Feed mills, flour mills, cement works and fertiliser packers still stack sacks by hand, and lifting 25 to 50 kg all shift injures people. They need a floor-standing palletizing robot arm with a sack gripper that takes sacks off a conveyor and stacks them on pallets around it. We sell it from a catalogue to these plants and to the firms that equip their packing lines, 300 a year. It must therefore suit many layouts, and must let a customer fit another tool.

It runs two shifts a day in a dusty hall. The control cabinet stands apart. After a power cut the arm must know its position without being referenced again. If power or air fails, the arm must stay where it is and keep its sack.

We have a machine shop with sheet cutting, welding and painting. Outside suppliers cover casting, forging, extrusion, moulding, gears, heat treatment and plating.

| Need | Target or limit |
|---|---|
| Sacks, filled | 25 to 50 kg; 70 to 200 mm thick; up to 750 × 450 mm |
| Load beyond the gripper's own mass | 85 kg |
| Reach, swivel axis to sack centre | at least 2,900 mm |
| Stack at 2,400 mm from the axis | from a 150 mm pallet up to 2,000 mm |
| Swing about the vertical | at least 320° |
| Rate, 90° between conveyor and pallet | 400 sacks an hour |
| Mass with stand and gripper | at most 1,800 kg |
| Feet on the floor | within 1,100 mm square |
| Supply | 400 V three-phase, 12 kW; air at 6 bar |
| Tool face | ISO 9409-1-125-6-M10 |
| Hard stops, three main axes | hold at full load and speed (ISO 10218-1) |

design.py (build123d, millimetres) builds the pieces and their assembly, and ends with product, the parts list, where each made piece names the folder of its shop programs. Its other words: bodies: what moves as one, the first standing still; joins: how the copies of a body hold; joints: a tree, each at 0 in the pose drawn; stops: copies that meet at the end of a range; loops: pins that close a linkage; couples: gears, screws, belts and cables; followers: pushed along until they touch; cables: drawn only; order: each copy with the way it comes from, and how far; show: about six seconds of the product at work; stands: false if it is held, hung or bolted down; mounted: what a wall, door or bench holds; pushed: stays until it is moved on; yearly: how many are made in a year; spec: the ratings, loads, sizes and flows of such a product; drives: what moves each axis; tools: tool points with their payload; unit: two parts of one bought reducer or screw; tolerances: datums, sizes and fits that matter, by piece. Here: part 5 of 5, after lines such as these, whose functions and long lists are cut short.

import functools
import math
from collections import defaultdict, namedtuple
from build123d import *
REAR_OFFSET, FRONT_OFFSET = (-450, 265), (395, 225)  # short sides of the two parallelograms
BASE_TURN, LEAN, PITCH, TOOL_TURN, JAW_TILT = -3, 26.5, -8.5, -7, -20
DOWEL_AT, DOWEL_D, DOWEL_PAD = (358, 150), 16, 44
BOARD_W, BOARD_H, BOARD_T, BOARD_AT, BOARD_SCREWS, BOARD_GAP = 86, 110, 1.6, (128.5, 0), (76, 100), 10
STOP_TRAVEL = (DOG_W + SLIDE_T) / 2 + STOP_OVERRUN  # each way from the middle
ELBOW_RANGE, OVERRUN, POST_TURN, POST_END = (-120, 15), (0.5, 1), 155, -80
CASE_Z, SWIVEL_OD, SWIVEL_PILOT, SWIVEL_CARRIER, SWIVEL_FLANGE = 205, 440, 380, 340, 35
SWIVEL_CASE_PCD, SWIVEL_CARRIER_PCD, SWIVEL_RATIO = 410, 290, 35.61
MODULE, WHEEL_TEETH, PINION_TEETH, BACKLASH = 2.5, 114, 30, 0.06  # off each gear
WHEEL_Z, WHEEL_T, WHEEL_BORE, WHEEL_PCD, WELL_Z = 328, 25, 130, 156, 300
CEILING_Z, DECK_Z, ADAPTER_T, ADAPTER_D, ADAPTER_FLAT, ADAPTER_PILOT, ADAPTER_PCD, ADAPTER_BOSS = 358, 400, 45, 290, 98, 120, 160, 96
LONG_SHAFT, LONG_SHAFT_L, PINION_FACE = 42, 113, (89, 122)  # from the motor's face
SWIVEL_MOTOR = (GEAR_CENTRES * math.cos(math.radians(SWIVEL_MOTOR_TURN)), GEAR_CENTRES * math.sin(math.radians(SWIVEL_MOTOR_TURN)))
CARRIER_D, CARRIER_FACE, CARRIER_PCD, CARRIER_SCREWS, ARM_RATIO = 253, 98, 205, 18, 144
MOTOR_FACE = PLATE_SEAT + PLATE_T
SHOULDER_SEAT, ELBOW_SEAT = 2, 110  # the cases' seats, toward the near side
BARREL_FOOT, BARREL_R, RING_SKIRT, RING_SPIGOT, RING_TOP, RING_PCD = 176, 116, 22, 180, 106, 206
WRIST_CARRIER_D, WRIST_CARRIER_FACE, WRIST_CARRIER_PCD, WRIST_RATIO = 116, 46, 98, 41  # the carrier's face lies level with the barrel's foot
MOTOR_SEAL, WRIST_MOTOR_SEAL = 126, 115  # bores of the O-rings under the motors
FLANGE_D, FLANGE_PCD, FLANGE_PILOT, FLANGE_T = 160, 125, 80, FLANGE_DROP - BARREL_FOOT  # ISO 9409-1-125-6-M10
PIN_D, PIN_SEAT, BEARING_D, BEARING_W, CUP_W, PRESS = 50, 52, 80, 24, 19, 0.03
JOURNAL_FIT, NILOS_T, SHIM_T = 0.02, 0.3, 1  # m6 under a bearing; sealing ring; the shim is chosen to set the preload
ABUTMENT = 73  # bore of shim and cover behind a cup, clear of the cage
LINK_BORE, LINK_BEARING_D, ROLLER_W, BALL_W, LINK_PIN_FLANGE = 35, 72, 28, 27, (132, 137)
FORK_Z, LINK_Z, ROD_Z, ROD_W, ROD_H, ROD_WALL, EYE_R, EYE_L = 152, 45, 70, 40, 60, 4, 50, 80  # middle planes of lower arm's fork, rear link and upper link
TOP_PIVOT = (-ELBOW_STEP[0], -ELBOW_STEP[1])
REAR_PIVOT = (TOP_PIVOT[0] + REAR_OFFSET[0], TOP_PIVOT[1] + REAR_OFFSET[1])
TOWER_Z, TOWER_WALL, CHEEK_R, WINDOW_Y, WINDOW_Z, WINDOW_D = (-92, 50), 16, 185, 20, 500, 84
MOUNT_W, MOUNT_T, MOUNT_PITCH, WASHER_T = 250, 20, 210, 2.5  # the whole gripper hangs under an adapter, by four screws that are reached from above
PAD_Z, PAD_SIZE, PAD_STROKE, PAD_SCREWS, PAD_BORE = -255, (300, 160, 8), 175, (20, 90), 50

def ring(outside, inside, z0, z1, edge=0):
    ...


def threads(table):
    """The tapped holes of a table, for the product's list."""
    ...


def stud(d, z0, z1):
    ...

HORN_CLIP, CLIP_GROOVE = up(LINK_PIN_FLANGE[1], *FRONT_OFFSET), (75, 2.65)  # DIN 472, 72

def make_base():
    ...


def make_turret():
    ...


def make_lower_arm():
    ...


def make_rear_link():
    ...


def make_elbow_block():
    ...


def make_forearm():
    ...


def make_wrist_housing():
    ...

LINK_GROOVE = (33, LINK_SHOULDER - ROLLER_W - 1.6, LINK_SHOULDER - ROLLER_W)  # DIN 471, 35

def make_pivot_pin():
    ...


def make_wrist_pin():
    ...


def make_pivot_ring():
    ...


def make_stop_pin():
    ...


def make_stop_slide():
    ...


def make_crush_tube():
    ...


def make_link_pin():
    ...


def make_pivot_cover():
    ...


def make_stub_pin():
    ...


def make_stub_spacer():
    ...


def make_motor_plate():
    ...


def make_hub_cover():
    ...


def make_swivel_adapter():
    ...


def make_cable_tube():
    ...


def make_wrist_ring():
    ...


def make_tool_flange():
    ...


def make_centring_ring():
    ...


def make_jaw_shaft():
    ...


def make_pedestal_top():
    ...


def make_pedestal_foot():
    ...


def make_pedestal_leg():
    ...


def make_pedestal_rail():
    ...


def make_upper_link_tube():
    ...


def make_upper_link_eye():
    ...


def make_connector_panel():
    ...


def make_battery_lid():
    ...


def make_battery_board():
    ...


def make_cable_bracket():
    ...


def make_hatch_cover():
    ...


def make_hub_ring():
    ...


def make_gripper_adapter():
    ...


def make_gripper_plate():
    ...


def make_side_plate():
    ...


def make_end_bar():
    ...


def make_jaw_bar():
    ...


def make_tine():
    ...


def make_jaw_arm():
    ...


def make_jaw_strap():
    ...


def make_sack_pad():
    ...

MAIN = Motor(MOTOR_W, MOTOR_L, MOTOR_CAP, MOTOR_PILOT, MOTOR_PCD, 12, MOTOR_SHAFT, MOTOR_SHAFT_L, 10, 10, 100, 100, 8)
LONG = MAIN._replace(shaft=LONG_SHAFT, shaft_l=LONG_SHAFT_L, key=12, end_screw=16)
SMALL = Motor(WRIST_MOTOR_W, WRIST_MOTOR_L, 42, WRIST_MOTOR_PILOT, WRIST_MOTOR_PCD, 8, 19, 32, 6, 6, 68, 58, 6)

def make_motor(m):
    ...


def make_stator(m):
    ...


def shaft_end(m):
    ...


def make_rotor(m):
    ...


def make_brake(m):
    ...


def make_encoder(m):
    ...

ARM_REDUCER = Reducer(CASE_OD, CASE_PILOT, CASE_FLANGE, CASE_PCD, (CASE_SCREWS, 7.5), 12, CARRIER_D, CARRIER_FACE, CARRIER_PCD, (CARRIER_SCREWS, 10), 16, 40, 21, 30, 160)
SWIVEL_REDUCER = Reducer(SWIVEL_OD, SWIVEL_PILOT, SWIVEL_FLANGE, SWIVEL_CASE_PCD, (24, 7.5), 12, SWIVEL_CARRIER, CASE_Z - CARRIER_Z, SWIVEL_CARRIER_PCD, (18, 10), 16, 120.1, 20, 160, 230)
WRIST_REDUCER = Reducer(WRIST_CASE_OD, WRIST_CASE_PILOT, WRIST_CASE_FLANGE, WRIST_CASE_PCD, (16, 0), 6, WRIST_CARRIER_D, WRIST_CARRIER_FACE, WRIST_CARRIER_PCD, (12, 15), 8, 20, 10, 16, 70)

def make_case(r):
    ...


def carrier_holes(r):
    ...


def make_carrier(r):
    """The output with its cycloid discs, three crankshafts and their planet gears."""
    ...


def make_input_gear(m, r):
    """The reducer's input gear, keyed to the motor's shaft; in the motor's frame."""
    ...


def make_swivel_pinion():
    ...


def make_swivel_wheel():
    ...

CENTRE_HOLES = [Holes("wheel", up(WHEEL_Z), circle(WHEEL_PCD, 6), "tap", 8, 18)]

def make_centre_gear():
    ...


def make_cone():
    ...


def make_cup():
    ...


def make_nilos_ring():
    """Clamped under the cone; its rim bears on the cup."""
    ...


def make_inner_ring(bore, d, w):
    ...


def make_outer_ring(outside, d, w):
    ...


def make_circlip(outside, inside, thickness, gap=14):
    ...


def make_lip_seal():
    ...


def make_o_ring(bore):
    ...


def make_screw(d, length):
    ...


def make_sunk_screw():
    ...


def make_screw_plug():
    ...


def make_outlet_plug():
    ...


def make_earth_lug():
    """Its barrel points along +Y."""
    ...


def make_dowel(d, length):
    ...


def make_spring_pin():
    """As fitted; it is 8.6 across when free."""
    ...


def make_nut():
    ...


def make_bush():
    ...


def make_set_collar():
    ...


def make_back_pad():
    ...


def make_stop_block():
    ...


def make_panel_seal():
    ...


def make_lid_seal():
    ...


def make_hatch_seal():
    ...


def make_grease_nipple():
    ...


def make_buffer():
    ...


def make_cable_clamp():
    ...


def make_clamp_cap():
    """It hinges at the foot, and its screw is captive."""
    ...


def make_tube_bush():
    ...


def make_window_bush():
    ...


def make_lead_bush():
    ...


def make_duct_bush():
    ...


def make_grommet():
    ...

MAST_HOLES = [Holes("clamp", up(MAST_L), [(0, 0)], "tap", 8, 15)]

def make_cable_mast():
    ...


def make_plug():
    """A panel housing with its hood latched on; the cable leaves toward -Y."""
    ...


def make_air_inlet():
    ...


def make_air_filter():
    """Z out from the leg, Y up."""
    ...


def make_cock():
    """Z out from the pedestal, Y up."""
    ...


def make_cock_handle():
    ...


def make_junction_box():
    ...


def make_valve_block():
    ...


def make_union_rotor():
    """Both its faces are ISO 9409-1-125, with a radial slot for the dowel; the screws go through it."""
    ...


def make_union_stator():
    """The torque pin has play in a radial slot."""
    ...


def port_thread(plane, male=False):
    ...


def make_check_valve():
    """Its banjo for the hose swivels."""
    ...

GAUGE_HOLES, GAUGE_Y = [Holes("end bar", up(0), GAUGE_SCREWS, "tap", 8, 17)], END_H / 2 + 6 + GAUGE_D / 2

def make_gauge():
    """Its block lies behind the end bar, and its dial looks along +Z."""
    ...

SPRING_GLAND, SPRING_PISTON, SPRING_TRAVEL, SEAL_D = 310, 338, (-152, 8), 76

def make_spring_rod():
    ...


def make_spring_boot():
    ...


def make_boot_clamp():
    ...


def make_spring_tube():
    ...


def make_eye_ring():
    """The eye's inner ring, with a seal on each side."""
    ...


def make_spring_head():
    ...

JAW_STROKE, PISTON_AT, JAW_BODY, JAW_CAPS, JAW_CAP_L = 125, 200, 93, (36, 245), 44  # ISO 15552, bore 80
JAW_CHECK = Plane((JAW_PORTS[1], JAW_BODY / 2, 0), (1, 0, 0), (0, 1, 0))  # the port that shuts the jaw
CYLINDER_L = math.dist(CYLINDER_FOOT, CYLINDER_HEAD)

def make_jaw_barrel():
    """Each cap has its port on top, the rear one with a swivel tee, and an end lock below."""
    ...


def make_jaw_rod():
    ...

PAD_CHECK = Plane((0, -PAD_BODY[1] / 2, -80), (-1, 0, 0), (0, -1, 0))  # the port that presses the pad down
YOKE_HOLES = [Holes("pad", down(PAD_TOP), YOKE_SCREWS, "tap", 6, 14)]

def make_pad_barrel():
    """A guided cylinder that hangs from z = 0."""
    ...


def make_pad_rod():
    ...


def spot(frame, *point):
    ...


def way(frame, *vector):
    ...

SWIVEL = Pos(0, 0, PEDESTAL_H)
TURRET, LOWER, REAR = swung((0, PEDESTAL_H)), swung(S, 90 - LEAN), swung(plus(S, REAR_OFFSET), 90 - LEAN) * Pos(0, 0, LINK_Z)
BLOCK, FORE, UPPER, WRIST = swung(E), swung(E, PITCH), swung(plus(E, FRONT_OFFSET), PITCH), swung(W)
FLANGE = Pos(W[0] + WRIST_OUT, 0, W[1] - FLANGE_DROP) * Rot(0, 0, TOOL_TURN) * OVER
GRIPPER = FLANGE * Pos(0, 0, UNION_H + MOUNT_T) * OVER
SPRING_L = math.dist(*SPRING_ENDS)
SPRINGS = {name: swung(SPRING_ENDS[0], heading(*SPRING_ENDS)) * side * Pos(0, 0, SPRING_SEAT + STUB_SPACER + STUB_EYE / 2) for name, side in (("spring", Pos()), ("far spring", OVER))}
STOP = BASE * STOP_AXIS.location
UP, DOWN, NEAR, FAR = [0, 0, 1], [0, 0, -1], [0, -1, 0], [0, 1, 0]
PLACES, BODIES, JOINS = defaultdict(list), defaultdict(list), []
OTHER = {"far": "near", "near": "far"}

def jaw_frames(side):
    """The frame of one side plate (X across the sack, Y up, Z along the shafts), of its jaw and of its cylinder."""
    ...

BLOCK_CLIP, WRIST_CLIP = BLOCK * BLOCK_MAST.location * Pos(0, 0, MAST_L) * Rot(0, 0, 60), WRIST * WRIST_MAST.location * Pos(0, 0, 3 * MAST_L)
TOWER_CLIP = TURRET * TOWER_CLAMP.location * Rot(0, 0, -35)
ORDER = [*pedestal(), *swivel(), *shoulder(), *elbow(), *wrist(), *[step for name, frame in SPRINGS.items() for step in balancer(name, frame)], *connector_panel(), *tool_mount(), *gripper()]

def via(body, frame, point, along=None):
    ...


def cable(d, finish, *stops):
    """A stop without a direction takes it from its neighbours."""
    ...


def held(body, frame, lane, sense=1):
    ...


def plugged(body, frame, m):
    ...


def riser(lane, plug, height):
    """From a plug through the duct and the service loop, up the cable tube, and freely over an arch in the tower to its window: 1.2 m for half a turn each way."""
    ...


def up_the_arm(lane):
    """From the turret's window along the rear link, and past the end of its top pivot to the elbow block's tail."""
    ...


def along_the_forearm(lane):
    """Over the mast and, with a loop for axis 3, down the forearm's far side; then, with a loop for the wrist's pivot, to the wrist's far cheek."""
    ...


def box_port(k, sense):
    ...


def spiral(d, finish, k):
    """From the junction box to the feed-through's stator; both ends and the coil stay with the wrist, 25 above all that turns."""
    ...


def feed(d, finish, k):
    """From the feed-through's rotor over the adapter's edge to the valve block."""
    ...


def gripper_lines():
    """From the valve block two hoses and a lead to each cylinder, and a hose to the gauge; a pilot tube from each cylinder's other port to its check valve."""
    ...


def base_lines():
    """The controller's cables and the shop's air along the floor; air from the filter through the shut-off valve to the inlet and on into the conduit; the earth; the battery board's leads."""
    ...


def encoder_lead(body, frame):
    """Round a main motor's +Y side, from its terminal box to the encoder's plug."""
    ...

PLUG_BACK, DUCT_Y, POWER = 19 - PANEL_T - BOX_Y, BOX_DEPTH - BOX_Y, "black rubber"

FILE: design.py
CABLES = [
    cable(14, POWER, *riser(0, 0, 72), via("turret", SWIVEL, (-320, -50, WINDOW_Z - 30), (0, -1, -0.1)), via("turret", SWIVEL, (-245, -160, WINDOW_Z + 45), (0.4, -0.4, 1)), plugged("turret", PLACES["Swivel motor"][0], LONG)),
    cable(14, POWER, *riser(1, 0, 92), via("turret", SWIVEL, (-315, 92, WINDOW_Z + 20), (0, 1, 0.6)), held("turret", TOWER_CLIP, 1), via("turret", SWIVEL, (-20, 225, 715)), plugged("turret", PLACES["Main motor"][0], MAIN)),
    cable(14, POWER, *riser(2, 1, 72), *up_the_arm(0), via("elbow block", BLOCK, (-240, 40, 225), (0, 0, 1)), via("elbow block", BLOCK, (-215, 16, 330), (0.2, -0.2, 1)), plugged("elbow block", PLACES["Main motor"][1], MAIN)),
    cable(14, POWER, *riser(3, 1, 90), *up_the_arm(1), *along_the_forearm(1), via("wrist", WRIST, (154, -18, -214), (-0.1, -0.4, -1)), via("wrist", WRIST, (194, -20, -272), (1, 0.1, -0.15)), via("wrist", WRIST, (240, -18, -242), (0.3, -0.1, 1)), box_port(0, -1)),
    cable(16, "white plastic", *riser(4, 2, 72), *up_the_arm(2), *along_the_forearm(2), via("wrist", WRIST, (190, 42, -180)), via("wrist", WRIST, (340, 120, -170)), via("wrist", WRIST, (428, 362, -135)),
          held("wrist", WRIST_CLIP, 2), via("wrist", WRIST, (622, 370, -125)), via("wrist", WRIST, (510, 130, -165)), via("wrist", WRIST, (315, -42, -250), (-1, -0.4, 0)), box_port(2, -1)),
    cable(12, POWER, box_port(1, 1), via("wrist", WRIST, (215, 20, -218), (0.3, 1, 0)), via("wrist", WRIST, (270, 122, -125), (0.6, 0.2, 1)), via("wrist", WRIST, (385, 108, -45), (1, -0.6, 0.5)), via("wrist", WRIST, (405, 66, -10), (-0.1, -1, 0.4)), plugged("wrist", PLACES["Wrist motor"][0], SMALL)),
    *[encoder_lead(body, frame) for body, frame in zip(("turret", "turret", "elbow block"), PLACES["Swivel motor"] + PLACES["Main motor"])],
    *[run(d, finish, k) for run in (spiral, feed) for k, (d, finish) in enumerate(((10, "black plastic"), (6, "grey plastic")))], *gripper_lines(), *base_lines(),
]


def copies(piece, shape):
    return [frame * shape for frame in PLACES[piece]]


if __name__ == "__main__":
    assembly = Compound(children=[
        *copies("Pedestal foot", make_pedestal_foot()),  # Pedestal foot
        *copies("Pedestal leg", make_pedestal_leg()),  # Pedestal leg
        *copies("Pedestal rail", make_pedestal_rail()),  # Pedestal rail
        *copies("Pedestal top", make_pedestal_top()),  # Pedestal top
        *copies("Base", make_base()),  # Base
        *copies("Turret", make_turret()),  # Turret
        *copies("Lower arm", make_lower_arm()),  # Lower arm
        *copies("Rear link", make_rear_link()),  # Rear link
        *copies("Elbow block", make_elbow_block()),  # Elbow block
        *copies("Forearm", make_forearm()),  # Forearm
        *copies("Wrist housing", make_wrist_housing()),  # Wrist housing
        *copies("Cable tube", make_cable_tube()),  # Cable tube
        *copies("Swivel adapter", make_swivel_adapter()),  # Swivel adapter
        *copies("Motor plate", make_motor_plate()),  # Motor plate
        *copies("Hub cover", make_hub_cover()),  # Hub cover
        *copies("Hub ring", make_hub_ring()),  # Hub ring
        *copies("Hatch cover", make_hatch_cover()),  # Hatch cover
        *copies("Stop slide", make_stop_slide()),  # Stop slide
        *copies("Crush tube", make_crush_tube()),  # Crush tube
        *copies("Stop pin", make_stop_pin()),  # Stop pin
        *copies("Pivot pin", make_pivot_pin()),  # Pivot pin
        *copies("Wrist pin", make_wrist_pin()),  # Wrist pin
        *copies("Pivot ring", make_pivot_ring()),  # Pivot ring
        *copies("Pivot cover", make_pivot_cover()),  # Pivot cover
        *copies("Stub pin", make_stub_pin()),  # Stub pin
        *copies("Stub spacer", make_stub_spacer()),  # Stub spacer
        *copies("Link pin", make_link_pin()),  # Link pin
        *copies("Upper link tube", make_upper_link_tube()),  # Upper link tube
        *copies("Upper link eye", make_upper_link_eye()),  # Upper link eye
        *copies("Wrist ring", make_wrist_ring()),  # Wrist ring
        *copies("Tool flange", make_tool_flange()),  # Tool flange
        *copies("Connector panel", make_connector_panel()),  # Connector panel
        *copies("Battery lid", make_battery_lid()),  # Battery lid
        *copies("Battery board", make_battery_board()),  # Battery board
        *copies("Cable bracket", make_cable_bracket()),  # Cable bracket
        *copies("Gripper adapter", make_gripper_adapter()),  # Gripper adapter
        *copies("Gripper plate", make_gripper_plate()),  # Gripper plate
        *copies("Centring ring", make_centring_ring()),  # Centring ring
        *copies("Side plate", make_side_plate()),  # Side plate
        *copies("End bar", make_end_bar()),  # End bar
        *copies("Jaw shaft", make_jaw_shaft()),  # Jaw shaft
        *copies("Jaw arm", make_jaw_arm()),  # Jaw arm
        *copies("Jaw bar", make_jaw_bar()),  # Jaw bar
        *copies("Tine", make_tine()),  # Tine
        *copies("Jaw strap", make_jaw_strap()),  # Jaw strap
        *copies("Sack pad", make_sack_pad()),  # Sack pad
        *copies("Main motor", make_motor(MAIN)),  # Main motor
        *copies("Main stator", make_stator(MAIN)),  # Main stator
        *copies("Main rotor", make_rotor(MAIN)),  # Main rotor
        *copies("Main brake", make_brake(MAIN)),  # Main brake
        *copies("Main encoder", make_encoder(MAIN)),  # Main encoder
        *copies("Swivel motor", make_motor(LONG)),  # Swivel motor
        *copies("Swivel stator", make_stator(LONG)),  # Swivel stator
        *copies("Swivel rotor", make_rotor(LONG)),  # Swivel rotor
        *copies("Swivel brake", make_brake(LONG)),  # Swivel brake
        *copies("Swivel encoder", make_encoder(LONG)),  # Swivel encoder
        *copies("Wrist motor", make_motor(SMALL)),  # Wrist motor
        *copies("Wrist stator", make_stator(SMALL)),  # Wrist stator
        *copies("Wrist rotor", make_rotor(SMALL)),  # Wrist rotor
        *copies("Wrist brake", make_brake(SMALL)),  # Wrist brake
        *copies("Wrist encoder", make_encoder(SMALL)),  # Wrist encoder
        *copies("Swivel reducer case", make_case(SWIVEL_REDUCER)),  # Swivel reducer case
        *copies("Swivel reducer carrier", make_carrier(SWIVEL_REDUCER)),  # Swivel reducer carrier
        *copies("Swivel reducer centre gear", make_centre_gear()),  # Swivel reducer centre gear
        *copies("Swivel wheel", make_swivel_wheel()),  # Swivel wheel
        *copies("Swivel pinion", make_swivel_pinion()),  # Swivel pinion
        *copies("Arm reducer case", make_case(ARM_REDUCER)),  # Arm reducer case
        *copies("Arm reducer carrier", make_carrier(ARM_REDUCER)),  # Arm reducer carrier
        *copies("Arm reducer input gear", make_input_gear(MAIN, ARM_REDUCER)),  # Arm reducer input gear
        *copies("Wrist reducer case", make_case(WRIST_REDUCER)),  # Wrist reducer case
        *copies("Wrist reducer carrier", make_carrier(WRIST_REDUCER)),  # Wrist reducer carrier
        *copies("Wrist reducer input gear", make_input_gear(SMALL, WRIST_REDUCER)),  # Wrist reducer input gear
        *copies("Feed-through rotor", make_union_rotor()),  # Feed-through rotor
        *copies("Feed-through stator", make_union_stator()),  # Feed-through stator
        *copies("Pivot bearing cone", make_cone()),  # Pivot bearing cone
        *copies("Pivot bearing cup", make_cup()),  # Pivot bearing cup
        *copies("Link ball bearing inner ring", make_inner_ring(LINK_BORE, 47, BALL_W)),  # Link ball bearing inner ring
        *copies("Link ball bearing outer ring", make_outer_ring(LINK_BEARING_D, 47, BALL_W)),  # Link ball bearing outer ring
        *copies("Link roller bearing inner ring", make_inner_ring(LINK_BORE, 47, ROLLER_W)),  # Link roller bearing inner ring
        *copies("Link roller bearing outer ring", make_outer_ring(LINK_BEARING_D, 47, ROLLER_W)),  # Link roller bearing outer ring
        *copies("Centre bearing inner ring", make_inner_ring(120, 132, 16)),  # Centre bearing inner ring
        *copies("Centre bearing outer ring", make_outer_ring(150, 132, 16)),  # Centre bearing outer ring
        *copies("Pivot sealing ring", make_nilos_ring()),  # Pivot sealing ring
        *copies("Pivot shim", ring(BEARING_D - 0.1, ABUTMENT, 0, SHIM_T)),  # Pivot shim
        *copies("Link pin shim", ring(45, LINK_BORE + 0.1, 0, ROLLER_W - BALL_W)),  # Link pin shim
        *copies("Link eye shim", ring(LINK_BEARING_D - 0.1, 56, 0, ROLLER_W - BALL_W)),  # Link eye shim
        *copies("Screw plug", make_screw_plug()),  # Screw plug
        *copies("Outlet plug", make_outlet_plug()),  # Outlet plug
        *copies("Earth lug", make_earth_lug()),  # Earth lug
        *copies("Earth lock washer", ring(11, 6.4, 0, 0.7)),  # Earth lock washer
        *copies("Circlip", make_circlip(CLIP_GROOVE[0], 64, 2.5)),  # Circlip
        *copies("Link pin circlip", make_circlip(42, LINK_GROOVE[0], 1.5, 6)),  # Link pin circlip
        *copies("Swivel lip seal", make_lip_seal()),  # Swivel lip seal
        *copies("Swivel carrier O-ring", make_o_ring(SWIVEL_REDUCER.seal)),  # Swivel carrier O-ring
        *copies("Arm carrier O-ring", make_o_ring(ARM_REDUCER.seal)),  # Arm carrier O-ring
        *copies("Wrist carrier O-ring", make_o_ring(WRIST_REDUCER.seal)),  # Wrist carrier O-ring
        *copies("Tube O-ring", make_o_ring(90)),  # Tube O-ring
        *copies("Motor plate O-ring", make_o_ring(231)),  # Motor plate O-ring
        *copies("Swivel case O-ring", make_o_ring(375)),  # Swivel case O-ring
        *copies("Arm case O-ring", make_o_ring(279)),  # Arm case O-ring
        *copies("Wrist case O-ring", make_o_ring(131)),  # Wrist case O-ring
        *copies("Motor O-ring", make_o_ring(MOTOR_SEAL)),  # Motor O-ring
        *copies("Small O-ring", make_o_ring(WRIST_MOTOR_SEAL)),  # Small O-ring
        *copies("Gas spring rod", make_spring_rod()),  # Gas spring rod
        *copies("Gas spring tube", make_spring_tube()),  # Gas spring tube
        *copies("Gas spring boot", make_spring_boot()),  # Gas spring boot
        *copies("Gas spring boot clamp", make_boot_clamp()),  # Gas spring boot clamp
        *copies("Gas spring head", make_spring_head()),  # Gas spring head
        *copies("Gas spring eye ring", make_eye_ring()),  # Gas spring eye ring
        *copies("Buffer", make_buffer()),  # Buffer
        *copies("Stop pad", make_back_pad()),  # Stop pad
        *copies("Stop block", make_stop_block()),  # Stop block
        *copies("Panel seal", make_panel_seal()),  # Panel seal
        *copies("Lid seal", make_lid_seal()),  # Lid seal
        *copies("Hatch seal", make_hatch_seal()),  # Hatch seal
        *copies("Grease nipple", make_grease_nipple()),  # Grease nipple
        *copies("Cable clamp", make_cable_clamp()),  # Cable clamp
        *copies("Cable clamp cap", make_clamp_cap()),  # Cable clamp cap
        *copies("Cable mast", make_cable_mast()),  # Cable mast
        *copies("Harness plug", make_plug()),  # Harness plug
        *copies("Air inlet", make_air_inlet()),  # Air inlet
        *copies("Air filter", make_air_filter()),  # Air filter
        *copies("Shut-off valve", make_cock()),  # Shut-off valve
        *copies("Shut-off valve handle", make_cock_handle()),  # Shut-off valve handle
        *copies("Junction box", make_junction_box()),  # Junction box
        *copies("Valve block", make_valve_block()),  # Valve block
        *copies("Pilot check valve", make_check_valve()),  # Pilot check valve
        *copies("Pressure gauge", make_gauge()),  # Pressure gauge
        *copies("Jaw cylinder barrel", make_jaw_barrel()),  # Jaw cylinder barrel
        *copies("Jaw cylinder rod", make_jaw_rod()),  # Jaw cylinder rod
        *copies("Pad cylinder barrel", make_pad_barrel()),  # Pad cylinder barrel
        *copies("Pad cylinder rod", make_pad_rod()),  # Pad cylinder rod
        *copies("Cross pin", make_spring_pin()),  # Cross pin

        *copies("Tube cable bush", make_tube_bush()),  # Tube cable bush
        *copies("Window cable bush", make_window_bush()),  # Window cable bush
        *copies("Duct cable bush", make_duct_bush()),  # Duct cable bush
        *copies("Lead bush", make_lead_bush()),  # Lead bush
        *copies("Grommet", make_grommet()),  # Grommet
        *copies("Jaw bush", make_bush()),  # Jaw bush
        *copies("Set collar", make_set_collar()),  # Set collar
        *copies("Cover screw", make_sunk_screw()),  # Cover screw
        *copies("Foot washer", ring(37, 21, 0, 3)),  # Foot washer
        *copies("Adapter washer", ring(24, 13, 0, WASHER_T)),  # Adapter washer
        *copies("Air inlet nut", make_nut()),  # Air inlet nut
        *copies("Standoff", ring(4.2, 3, 0, BOARD_GAP)),  # Standoff
        *copies("Flange dowel", make_dowel(10, 24)),  # Flange dowel
        *copies("Adapter dowel", make_dowel(10, MOUNT_T + 20)),  # Adapter dowel
        *copies("Side dowel", make_dowel(6, 32)),  # Side dowel
        *copies("Base dowel", make_dowel(DOWEL_D, 40)),  # Base dowel
        *copies("Screw M3x8", make_screw(3, 8)),  # Screw M3x8
        *copies("Screw M4x10", make_screw(4, 10)),  # Screw M4x10
        *copies("Screw M6x12", make_screw(6, 12)),  # Screw M6x12
        *copies("Screw M6x16", make_screw(6, 16)),  # Screw M6x16
        *copies("Screw M6x30", make_screw(6, 30)),  # Screw M6x30
        *copies("Screw M6x35", make_screw(6, 35)),  # Screw M6x35
        *copies("Screw M6x40", make_screw(6, 40)),  # Screw M6x40
        *copies("Screw M6x50", make_screw(6, 50)),  # Screw M6x50
        *copies("Screw M6x60", make_screw(6, 60)),  # Screw M6x60
        *copies("Screw M8x20", make_screw(8, 20)),  # Screw M8x20
        *copies("Screw M8x25", make_screw(8, 25)),  # Screw M8x25
        *copies("Screw M8x30", make_screw(8, 30)),  # Screw M8x30
        *copies("Screw M8x35", make_screw(8, 35)),  # Screw M8x35
        *copies("Screw M8x40", make_screw(8, 40)),  # Screw M8x40
        *copies("Screw M8x45", make_screw(8, 45)),  # Screw M8x45
        *copies("Screw M8x70", make_screw(8, 70)),  # Screw M8x70
        *copies("Screw M10x40", make_screw(10, 40)),  # Screw M10x40
        *copies("Screw M10x50", make_screw(10, 50)),  # Screw M10x50
        *copies("Screw M10x90", make_screw(10, 90)),  # Screw M10x90
        *copies("Screw M12x35", make_screw(12, 35)),  # Screw M12x35
        *copies("Screw M12x40", make_screw(12, 40)),  # Screw M12x40
        *copies("Screw M12x55", make_screw(12, 55)),  # Screw M12x55
        *copies("Screw M12x60", make_screw(12, 60)),  # Screw M12x60
        *copies("Screw M12x90", make_screw(12, 90)),  # Screw M12x90
        *copies("Screw M16x35", make_screw(16, 35)),  # Screw M16x35
        *copies("Screw M16x55", make_screw(16, 55)),  # Screw M16x55
        *copies("Screw M16x60", make_screw(16, 60)),  # Screw M16x60
        *copies("Screw M20x80", make_screw(20, 80)),  # Screw M20x80
    ])

WHITE, BLACK, GREY, SLATE, RUBBER = "#eeeee8 paint", "#1d1d21 paint", "#555b68 paint", "#3c3e48 paint", "black rubber"
MAIN_MOTOR = "AC servo motor 400 V 5.5 kW, 35 N m rated, 88 N m peak, 3000 rpm, with 24 V brake 55 N m, oil seal, thermal protector and absolute encoder"
LONG_MOTOR = MAIN_MOTOR + "; shaft 42 x 113 for a radial load of 2 kN"
WRIST_MOTOR = "AC servo motor 400 V 1.3 kW, 8.3 N m rated, 23 N m peak, 3000 rpm, with 24 V brake 12 N m, oil seal, thermal protector and absolute encoder"
RV_320C = f"hollow cycloidal reducer RV-320C, ratio {SWIVEL_RATIO}, with main bearings, lip seal and centre gear"
RV_500N = f"cycloidal reducer RV-500N, ratio {ARM_RATIO}, with main bearings, lip seal and input gear"
RV_42N = f"cycloidal reducer RV-42N, ratio {WRIST_RATIO}, with main bearings, lip seal and input gear"
UNION = "rotary feed-through for ISO 9409-1-125, 100 rpm, one air passage for tube 10, 10 bar, and 16 slip rings 60 V 1 A, with keyed plugs"
GAS_SPRING = "nitrogen gas spring 8 kN, stroke 160, with spherical bearing eyes, charging valve and clamped boot"
CABLE_CLAMP = "hinged cable clamp with rubber liners for 14, 14 and 16, closed by a captive screw, on an M8 stud with lock nut"
SHUT_OFF = "lockable 3/2 ball valve, tube 10, 10 bar, venting"
JAW_CYLINDER = "air cylinder ISO 15552, bore 80, stroke 125, 6 bar, with spring-applied end locks of 5 kN at both ends, bushed eyes and reed switches"
PAD_CYLINDER = "guided air cylinder, bore 50, stroke 175, 6 bar, with reed switches"


def made(name, material, finish):
    return name, {"folder": name.lower().replace(" ", "_"), "material": material, "finish": finish}


def bought(name, what, finish=None, **more):
    return name, {"bought": what, **({"finish": finish} if finish else {}), **more}


def hinge(name, on, moves, frame, at=(0, 0, 0), axis=None, **more):
    return {"name": name, "type": "hinge", "on": on, "moves": moves, "at": spot(frame, *at), "axis": axis or way(frame), **more}


def slide(name, on, moves, frame, axis, travel):
    return {"name": name, "type": "slide", "on": on, "moves": moves, "at": spot(frame, 0, 0, 0), "axis": way(frame, *axis), "range": list(travel)}


def loop(a, b, frame, at):
    return {"between": [a, b], "at": spot(frame, *at), "axis": way(frame)}


def jaw_joints(side):
    """A cylinder swings on the other jaw's shaft."""
    cylinder = jaw_frames(side)[2]
    return [hinge(f"{side} cylinder pivot", f"{OTHER[side]} jaw", f"{side} barrel", cylinder), slide(f"{side} jaw stroke", f"{side} barrel", f"{side} rod", cylinder, (1, 0, 0), (-JAW_STROKE, 0))]


def spring_joints(name, frame):
    return [hinge(f"{name} foot", "turret", f"{name} rod", frame), slide(f"{name} stroke", f"{name} rod", f"{name} tube", frame, (1, 0, 0), SPRING_TRAVEL)]


def strokes(travel):
    return {"far jaw stroke": travel, "near jaw stroke": travel}


product = {
    "name": "Four-axis palletizing robot arm with sack gripper",
    "yearly": 300,
    "pieces": dict([
        made("Pedestal foot", "mild steel S235", GREY),
        made("Pedestal leg", "mild steel S235", GREY),
        made("Pedestal rail", "mild steel S235", GREY),
        made("Pedestal top", "mild steel S235", GREY),
        made("Base", "ductile iron", WHITE),
        made("Turret", "ductile iron", WHITE),
        made("Lower arm", "ductile iron", WHITE),
        made("Rear link", "ductile iron", WHITE),
        made("Elbow block", "ductile iron", WHITE),
        made("Forearm", "aluminium A356", WHITE),  # the foundry solution-treats and ages both aluminium castings to T6
        made("Wrist housing", "aluminium A356", WHITE),
        made("Cable tube", "mild steel S235", "blackened steel"),
        made("Swivel adapter", "aluminium 6061-T6", BLACK),
        made("Motor plate", "aluminium 6061-T6", BLACK),
        made("Hub cover", "aluminium 6061-T6", WHITE),
        made("Hub ring", "steel C45", "blackened steel"),
        made("Hatch cover", "mild steel S235", WHITE),
        made("Stop slide", "alloy steel 42CrMo4", "blackened steel"),
        made("Crush tube", "mild steel S235", "zinc steel"),
        made("Stop pin", "alloy steel 42CrMo4", "blackened steel"),
        made("Pivot pin", "alloy steel 42CrMo4", "steel"),
        made("Wrist pin", "alloy steel 42CrMo4", "steel"),
        made("Pivot ring", "steel C45", "steel"),
        made("Pivot cover", "steel C45", WHITE),
        made("Stub pin", "alloy steel 42CrMo4", WHITE),
        made("Stub spacer", "steel C45", "blackened steel"),
        made("Link pin", "alloy steel 42CrMo4", WHITE),
        made("Upper link tube", "mild steel S235", WHITE),
        made("Upper link eye", "mild steel S235", WHITE),
        made("Wrist ring", "aluminium 6061-T6", WHITE),
        made("Tool flange", "steel C45", "zinc steel"),
        made("Connector panel", "mild steel S235", BLACK),
        made("Battery lid", "mild steel S235", BLACK),
        made("Battery board", "FR4", "green plastic"),
        made("Cable bracket", "mild steel S235", WHITE),
        made("Gripper adapter", "aluminium 6061-T6", "aluminium"),
        made("Gripper plate", "aluminium 6061-T6", "aluminium"),
        made("Centring ring", "steel C45", "blackened steel"),
        made("Side plate", "aluminium 6061-T6", SLATE),
        made("End bar", "aluminium 6061-T6", "aluminium"),
        made("Jaw shaft", "alloy steel 42CrMo4", "steel"),
        made("Jaw arm", "aluminium 6061-T6", "aluminium"),
        made("Jaw bar", "aluminium 6061-T6", "aluminium"),
        made("Tine", "aluminium 6061-T6", BLACK),
        made("Jaw strap", "aluminium 6061-T6", "aluminium"),
        made("Sack pad", "aluminium 6061-T6", "aluminium"),
        bought("Main motor", MAIN_MOTOR, BLACK, grams=6000),
        bought("Main stator", MAIN_MOTOR, "copper", grams=9500),
        bought("Main rotor", MAIN_MOTOR, "steel", grams=8000, threads=threads(shaft_end(MAIN))),
        bought("Main brake", MAIN_MOTOR, "zinc steel", grams=3700),
        bought("Main encoder", MAIN_MOTOR, "green plastic", grams=300),
        bought("Swivel motor", LONG_MOTOR, BLACK, grams=6000),
        bought("Swivel stator", LONG_MOTOR, "copper", grams=9500),
        bought("Swivel rotor", LONG_MOTOR, "steel", grams=9000, threads=threads(shaft_end(LONG))),
        bought("Swivel brake", LONG_MOTOR, "zinc steel", grams=3700),
        bought("Swivel encoder", LONG_MOTOR, "green plastic", grams=300),
        bought("Wrist motor", WRIST_MOTOR, BLACK, grams=2200),
        bought("Wrist stator", WRIST_MOTOR, "copper", grams=2800),
        bought("Wrist rotor", WRIST_MOTOR, "steel", grams=2000, threads=threads(shaft_end(SMALL))),
        bought("Wrist brake", WRIST_MOTOR, "zinc steel", grams=1300),
        bought("Wrist encoder", WRIST_MOTOR, "green plastic", grams=200),
        bought("Swivel reducer case", RV_320C, "blackened steel", grams=29000),
        bought("Swivel reducer carrier", RV_320C, "steel", grams=50500, threads=threads(carrier_holes(SWIVEL_REDUCER))),
        bought("Swivel reducer centre gear", RV_320C, "steel", grams=7000, threads=threads(CENTRE_HOLES)),
        bought("Swivel wheel", f"spur gear, module {MODULE}, {WHEEL_TEETH} teeth, case-hardened, flanks ground to ISO 1328 grade 6, bore {WHEEL_BORE} H7 with six holes for M8", "steel", grams=9800),
        bought("Swivel pinion", f"input spur gear for a motor shaft of {LONG_SHAFT}, module {MODULE}, {PINION_TEETH} teeth, case-hardened, flanks ground to ISO 1328 grade 6", "steel", grams=1500),
        bought("Arm reducer case", RV_500N, "blackened steel", grams=17000),
        bought("Arm reducer carrier", RV_500N, "steel", grams=40000, threads=threads(carrier_holes(ARM_REDUCER))),
        bought("Arm reducer input gear", RV_500N, "steel", grams=500),
        bought("Wrist reducer case", RV_42N, "blackened steel", grams=2200),
        bought("Wrist reducer carrier", RV_42N, "steel", grams=4100, threads=threads(carrier_holes(WRIST_REDUCER))),
        bought("Wrist reducer input gear", RV_42N, "steel", grams=150),
        bought("Feed-through rotor", UNION, "aluminium", grams=4800),
        bought("Feed-through stator", UNION, WHITE, grams=3000),
        bought("Pivot bearing cone", "tapered roller bearing 33010, 50 x 80 x 24", "steel", grams=290),
        bought("Pivot bearing cup", "tapered roller bearing 33010, 50 x 80 x 24", "steel", grams=160),
        bought("Link ball bearing inner ring", "double-row angular contact ball bearing 3207-2RS, 35 x 72 x 27", "steel", grams=160),
        bought("Link ball bearing outer ring", "double-row angular contact ball bearing 3207-2RS, 35 x 72 x 27", "steel", grams=280),
        bought("Link roller bearing inner ring", "sealed spherical roller bearing BS2-2207-2RS, 35 x 72 x 28", "steel", grams=200),
        bought("Link roller bearing outer ring", "sealed spherical roller bearing BS2-2207-2RS, 35 x 72 x 28", "steel", grams=320),
        bought("Centre bearing inner ring", "ball bearing 6824, 120 x 150 x 16", "steel", grams=250),
        bought("Centre bearing outer ring", "ball bearing 6824, 120 x 150 x 16", "steel", grams=320),
        bought("Pivot sealing ring", "Nilos ring 33010 AV", "zinc steel", grams=9),
        bought("Pivot shim", "ground bearing shim 73 x 80 x 1", "steel", grams=7),
        bought("Link pin shim", "shim ring DIN 988, 35 x 45 x 1", "steel", grams=5),
        bought("Link eye shim", "shim ring DIN 988, 56 x 72 x 1", "steel", grams=13),
        bought("Screw plug", "screw plug DIN 908, M10 x 1.5, with sealing ring", "zinc steel", grams=7, threads=stud(10, 0, -8)),
        bought("Outlet plug", "headless screw plug DIN 906, M10, with sealing coat", "zinc steel", grams=4, threads=stud(10, -1, -9)),
        bought("Earth lug", "crimp ring terminal DIN 46234, M6, 10 mm2", "copper", grams=4),
        bought("Earth lock washer", "toothed lock washer DIN 6797 A, M6", "zinc steel", grams=0.4),
        bought("Circlip", "circlip DIN 472, 72 x 2.5", "blackened steel", grams=18, flexible=True, material="spring steel"),
        bought("Link pin circlip", "circlip DIN 471, 35 x 1.5", "blackened steel", grams=4, flexible=True, material="spring steel"),
        bought("Swivel lip seal", "shaft seal 95 x 120 x 12, NBR", RUBBER, grams=70, material="rubber NBR"),
        bought("Swivel carrier O-ring", "ORING 230x3", RUBBER, grams=6, material="rubber NBR"),
        bought("Arm carrier O-ring", "ORING 160x3", RUBBER, grams=4, material="rubber NBR"),
        bought("Wrist carrier O-ring", "ORING 70x3", RUBBER, grams=2, material="rubber NBR"),
        bought("Tube O-ring", "ORING 90x3", RUBBER, grams=2, material="rubber NBR"),
        bought("Motor plate O-ring", "ORING 231x3", RUBBER, grams=6, material="rubber NBR"),
        bought("Swivel case O-ring", "ORING 375x3", RUBBER, grams=10, material="rubber NBR"),
        bought("Arm case O-ring", "ORING 279x3", RUBBER, grams=8, material="rubber NBR"),
        bought("Wrist case O-ring", "ORING 131x3", RUBBER, grams=4, material="rubber NBR"),
        bought("Motor O-ring", "ORING 126x3", RUBBER, grams=4, material="rubber NBR"),
        bought("Small O-ring", "ORING 115x3", RUBBER, grams=3, material="rubber NBR"),
        bought("Gas spring rod", GAS_SPRING, WHITE, grams=5200),
        bought("Gas spring tube", GAS_SPRING, SLATE, grams=6200),
        bought("Gas spring head", GAS_SPRING, WHITE, grams=2300),
        bought("Gas spring boot", GAS_SPRING, RUBBER, grams=400, material="rubber CR"),
        bought("Gas spring boot clamp", GAS_SPRING, "zinc steel", grams=30),
        bought("Gas spring eye ring", GAS_SPRING, "blackened steel", grams=240),
        bought("Buffer", "conical polyurethane stop buffer 90 x 60, 95 Shore A, M12", RUBBER, grams=340, material="TPU", threads=stud(12, 0, -16)),
        bought("Stop pad", "polyurethane buffer pad 110 x 50 x 45, 95 Shore A, with steel sleeves for two M6", "white plastic", grams=290, material="TPU"),
        bought("Stop block", "polyurethane buffer block 96 x 70 x 60, 95 Shore A, with steel sleeves for two M8", "white plastic", grams=470, material="TPU"),
        bought("Panel seal", "self-adhesive EPDM foam strip 7 x 6, 0.75 m", RUBBER, grams=5, material="foam"),
        bought("Lid seal", "self-adhesive EPDM foam strip 7 x 6, 0.5 m", RUBBER, grams=3, material="foam"),
        bought("Hatch seal", "self-adhesive EPDM foam strip 7 x 6, 0.6 m", RUBBER, grams=4, material="foam"),
        bought("Grease nipple", "grease nipple DIN 71412, M10 x 1.5", "zinc steel", grams=7, threads=stud(10, 0, -8)),
        bought("Cable clamp", CABLE_CLAMP, "white plastic", grams=40, threads=stud(8, 0, -11)),
        bought("Cable clamp cap", CABLE_CLAMP, "white plastic", grams=20),
        bought("Cable mast", "hexagon spacer M8 x 100, male and female, thread lock", WHITE, grams=70, threads=stud(8, 0, -11) + threads(MAST_HOLES)),
        bought("Harness plug", "keyed modular heavy-duty connector 16B, 500 V 40 A, panel housing with hood", "#8c929c paint", grams=620),
        bought("Air inlet", "push-in bulkhead elbow M12, tube 10", "zinc steel", grams=60, threads=stud(12, 0, -14)),
        bought("Air filter", "air filter regulator G3/8, 10 bar, with gauge and soft-start dump valve 24 V 2 W", "#b9bcc0 paint", grams=900),
        bought("Shut-off valve", SHUT_OFF, "zinc steel", grams=150),
        bought("Shut-off valve handle", SHUT_OFF, "#4fa3c4 plastic", grams=20),
        bought("Junction box", "junction box 110 x 70 x 38 with keyed plugs", WHITE, grams=320),
        bought("Valve block", "valve terminal, three 5/2 double-solenoid valves 24 V 2 W, 1100 l/min, with sensor inputs", SLATE, grams=900),
        bought("Pilot check valve", "pilot-operated check valve G3/8, 10 bar, with manual release, banjo and pilot tube 4", "zinc steel", grams=90, threads=port_thread(Plane.XY, male=True)),
        bought("Pressure gauge", "pressure gauge 76, 10 bar, on a port block with two M8 threads", "white plastic", grams=450, threads=threads(GAUGE_HOLES)),
        bought("Jaw cylinder barrel", JAW_CYLINDER, "aluminium", grams=3800, threads=port_thread(JAW_CHECK)),
        bought("Jaw cylinder rod", JAW_CYLINDER, "chrome", grams=1700),
        bought("Pad cylinder barrel", PAD_CYLINDER, "aluminium", grams=4600, threads=port_thread(PAD_CHECK)),
        bought("Pad cylinder rod", PAD_CYLINDER, "chrome", grams=2200, threads=threads(YOKE_HOLES)),
        bought("Cross pin", "spring pin ISO 8752, 8 x 50", "blackened steel", grams=11, material="spring steel"),
        bought("Tube cable bush", "split cable bush 82, five cables, strain relief", RUBBER, grams=90, material="rubber EPDM"),
        bought("Window cable bush", "split cable bush 84, five cables, strain relief", RUBBER, grams=95, material="rubber EPDM"),
        bought("Duct cable bush", "split cable bush 204 x 44, whose lips let six cables slide", RUBBER, grams=160, material="rubber EPDM"),
        bought("Lead bush", "split cable bush 30, four leads, strain relief", RUBBER, grams=12, material="rubber EPDM"),
        bought("Grommet", "oval grommet 68 x 40", RUBBER, grams=12, material="rubber EPDM"),
        bought("Jaw bush", "flanged sintered bronze bush 25 x 32 x 19", "bronze", grams=55),
        bought("Set collar", "slit clamp collar 25 x 45 x 13 with its screw", "blackened steel", grams=105),
        bought("Cover screw", "ISO10642 M6x16", WHITE),
        bought("Foot washer", "ISO7089 M20", "blackened steel"),
        bought("Adapter washer", "ISO7089 M12", "blackened steel"),
        bought("Air inlet nut", "ISO4035 M12"),
        bought("Standoff", "STANDOFF M3x10"),
        bought("Flange dowel", "ISO2338 10x24"),
        bought("Adapter dowel", "ISO2338 10x40"),
        bought("Side dowel", "ISO2338 6x32"),
        bought("Base dowel", "ISO2338 16x40"),
        *[bought(name, "ISO4762 " + name.split()[1], WHITE if name == "Screw M12x90" else "zinc steel" if name in ("Screw M6x12", "Screw M10x40") else "blackened steel") for name in PLACES if name.startswith("Screw M")],
    ]),
    "bodies": dict(BODIES),
    "joins": JOINS,
    "tolerances": {"together": [["Gripper plate", "Side plate"]]},  # the side plates are lined up by a shaft through their bushes and screwed on; then the dowel holes are reamed through both
    "joints": [
        # The controller lowers the swivel's acceleration with the reach, to 160 degrees/s2 at full reach and to 150 with the full load there, which keeps the reducer under its peak torque; with a sack it holds the swivel to 90 degrees/s and 100 degrees/s2
        hinge("swivel", "base", "turret", SWIVEL, (0, 0, CASE_Z - 20), range=[-90 + BASE_TURN, 270 + BASE_TURN]),
        slide("stop slide", "base", "stop slide", STOP * Pos(0, 0, STOP_TRAVEL), (0, 0, 1), (-2 * STOP_TRAVEL, 0)),
        hinge("centre gear", "turret", "centre gear", SWIVEL, (0, 0, CEILING_Z)),
        hinge("swivel rotor", "turret", "swivel rotor", SWIVEL, (*SWIVEL_MOTOR, DECK_Z + ADAPTER_T)),
        # Behind upright the rear parallelogram grows flat, so the controller halves the arms' acceleration there
        hinge("shoulder", "turret", "lower arm", LOWER, (0, 0, 40), FAR, range=[-46 - LEAN, 90 - LEAN]),
        hinge("shoulder rotor", "turret", "shoulder rotor", LOWER, (0, 0, SHOULDER_SEAT - MOTOR_FACE), FAR),
        hinge("block pivot", "lower arm", "elbow block", BLOCK, (*TOP_PIVOT, FORK_Z)),
        hinge("rear link pivot", "turret", "rear link", REAR),
        *[joint for name, frame in SPRINGS.items() for joint in spring_joints(name, frame)],
        # The controller also limits the angle between the two arms, and keeps the gripper off pedestal and floor; here each axis has its whole range
        hinge("elbow", "elbow block", "forearm", BLOCK, (0, 0, 70), range=[end - PITCH for end in ELBOW_RANGE], after={"shoulder": 30}),
        hinge("elbow rotor", "elbow block", "elbow rotor", BLOCK, (0, 0, ELBOW_SEAT + MOTOR_FACE)),
        hinge("wrist pivot", "forearm", "wrist", WRIST),
        hinge("upper link pivot", "elbow block", "upper link", UPPER, (0, 0, ROD_Z)),
        hinge("tool turn", "wrist", "gripper", FLANGE, (0, 0, -FLANGE_T - WRIST_CARRIER_FACE / 2), UP, range=[-360 - TOOL_TURN, 360 - TOOL_TURN]),
        hinge("wrist rotor", "wrist", "wrist rotor", FLANGE, (0, 0, -FLANGE_T - RING_TOP), UP),
        *[hinge(f"{side} jaw", "gripper", f"{side} jaw", jaw_frames(side)[1]) for side in OTHER],
        *[joint for side in OTHER for joint in jaw_joints(side)],
        slide("pad stroke", "gripper", "pad", GRIPPER, (0, 0, -1), (0, PAD_STROKE)),
    ],
    "stops": [{"joint": "stop slide", "at": at, "between": [tube, "Base-1"]} for at, tube in ((0, "Crush tube-1"), (-2 * STOP_TRAVEL, "Crush tube-2"))],
    "followers": [{"joint": "stop slide", "between": ["Stop slide-1", "Turret-1"], "pushed": True}],
    "loops": [
        loop("rear link", "elbow block", BLOCK, (*REAR_PIVOT, LINK_Z)),
        *[loop(f"{name} tube", "rear link", frame, (SPRING_L, 0, 0)) for name, frame in SPRINGS.items()],
        loop("upper link", "wrist", WRIST, (*FRONT_OFFSET, ROD_Z)),
        *[loop(f"{side} rod", f"{side} jaw", jaw_frames(side)[2], (CYLINDER_L, 0, 0)) for side in ("far", "near")],
    ],
    "couples": [
        {"follows": "centre gear", "drive": "swivel", "ratio": -SWIVEL_RATIO, "between": ["Swivel reducer centre gear-1", "Swivel reducer carrier-1"], "unit": True},
        {"follows": "swivel rotor", "drive": "centre gear", "ratio": -WHEEL_TEETH / PINION_TEETH, "between": ["Swivel pinion-1", "Swivel wheel-1"]},
        {"follows": "shoulder rotor", "drive": "shoulder", "ratio": ARM_RATIO, "between": ["Arm reducer input gear-1", "Arm reducer carrier-1"], "unit": True},
        {"follows": "elbow rotor", "drive": "elbow", "ratio": ARM_RATIO, "between": ["Arm reducer input gear-2", "Arm reducer carrier-2"], "unit": True},
        {"follows": "wrist rotor", "drive": "tool turn", "ratio": WRIST_RATIO, "between": ["Wrist reducer input gear-1", "Wrist reducer carrier-1"], "unit": True},
    ],
    "drives": [  # motor torque x ratio x 0.85, or the reducer's rating where that is lower; cylinders at 6 bar, pulling and pushing
        {"joint": "swivel", "by": ["Swivel stator-1", "Swivel rotor-1"], "rated": 3100, "peak": 7800, "speed": 133, "brake": True},
        {"joint": "shoulder", "by": ["Main stator-1", "Main rotor-1"], "rated": 4280, "peak": 10700, "speed": 110, "brake": True},  # the two gas springs leave it at most 4,000 of the 6,300 N m of weight and payload
        {"joint": "elbow", "by": ["Main stator-2", "Main rotor-2"], "rated": 4280, "peak": 10700, "speed": 125, "brake": True},
        {"joint": "tool turn", "by": ["Wrist stator-1", "Wrist rotor-1"], "rated": 289, "peak": 800, "speed": 400, "brake": True},
        {"joint": "far jaw stroke", "by": ["Jaw cylinder barrel-1", "Jaw cylinder rod-1"], "rated": 2720, "peak": 3010, "speed": 200},
        {"joint": "near jaw stroke", "by": ["Jaw cylinder barrel-2", "Jaw cylinder rod-2"], "rated": 2720, "peak": 3010, "speed": 200},
        {"joint": "pad stroke", "by": ["Pad cylinder barrel-1", "Pad cylinder rod-1"], "rated": 990, "peak": 1180, "speed": 250},
    ],
    "tools": [{"on": "Tool flange-1", "at": spot(FLANGE, 0, 0, 0), "payload_kg": 85}],  # on a gripper of about 75 kg with its feed-through; the sacks weigh 25 to 50
    "cables": CABLES,
    "order": ORDER,
    "show": [
        {"move": {"swivel": 85, "shoulder": 10, "elbow": -15, "tool turn": -85}, "seconds": 1.4},
        {"move": {"shoulder": 25, "elbow": -32}, "seconds": 0.7},
        {"move": {**strokes(-JAW_STROKE), "pad stroke": 120}, "seconds": 0.7},
        {"move": {"shoulder": -5, "elbow": 0}, "seconds": 0.8},
        {"move": {"swivel": 0, "tool turn": 97}, "seconds": 1.9},
        {"move": {"shoulder": 12, "elbow": -28}, "seconds": 0.7},
        {"move": {**strokes(0), "pad stroke": 0}, "seconds": 0.7},
        {"move": {"shoulder": 0, "elbow": 0, "tool turn": 0}, "seconds": 0.8},
    ],
    "stands": False,
    "mounted": [f"Pedestal foot-{k}" for k in range(1, 5)],  # each by four M20 anchors, which belong to the floor
    "spec": {"grams": 1600000, "volts": 400, "watts": 12000},  # mass: an estimate, 1,300 kg for the arm and the rest for pedestal and gripper
}
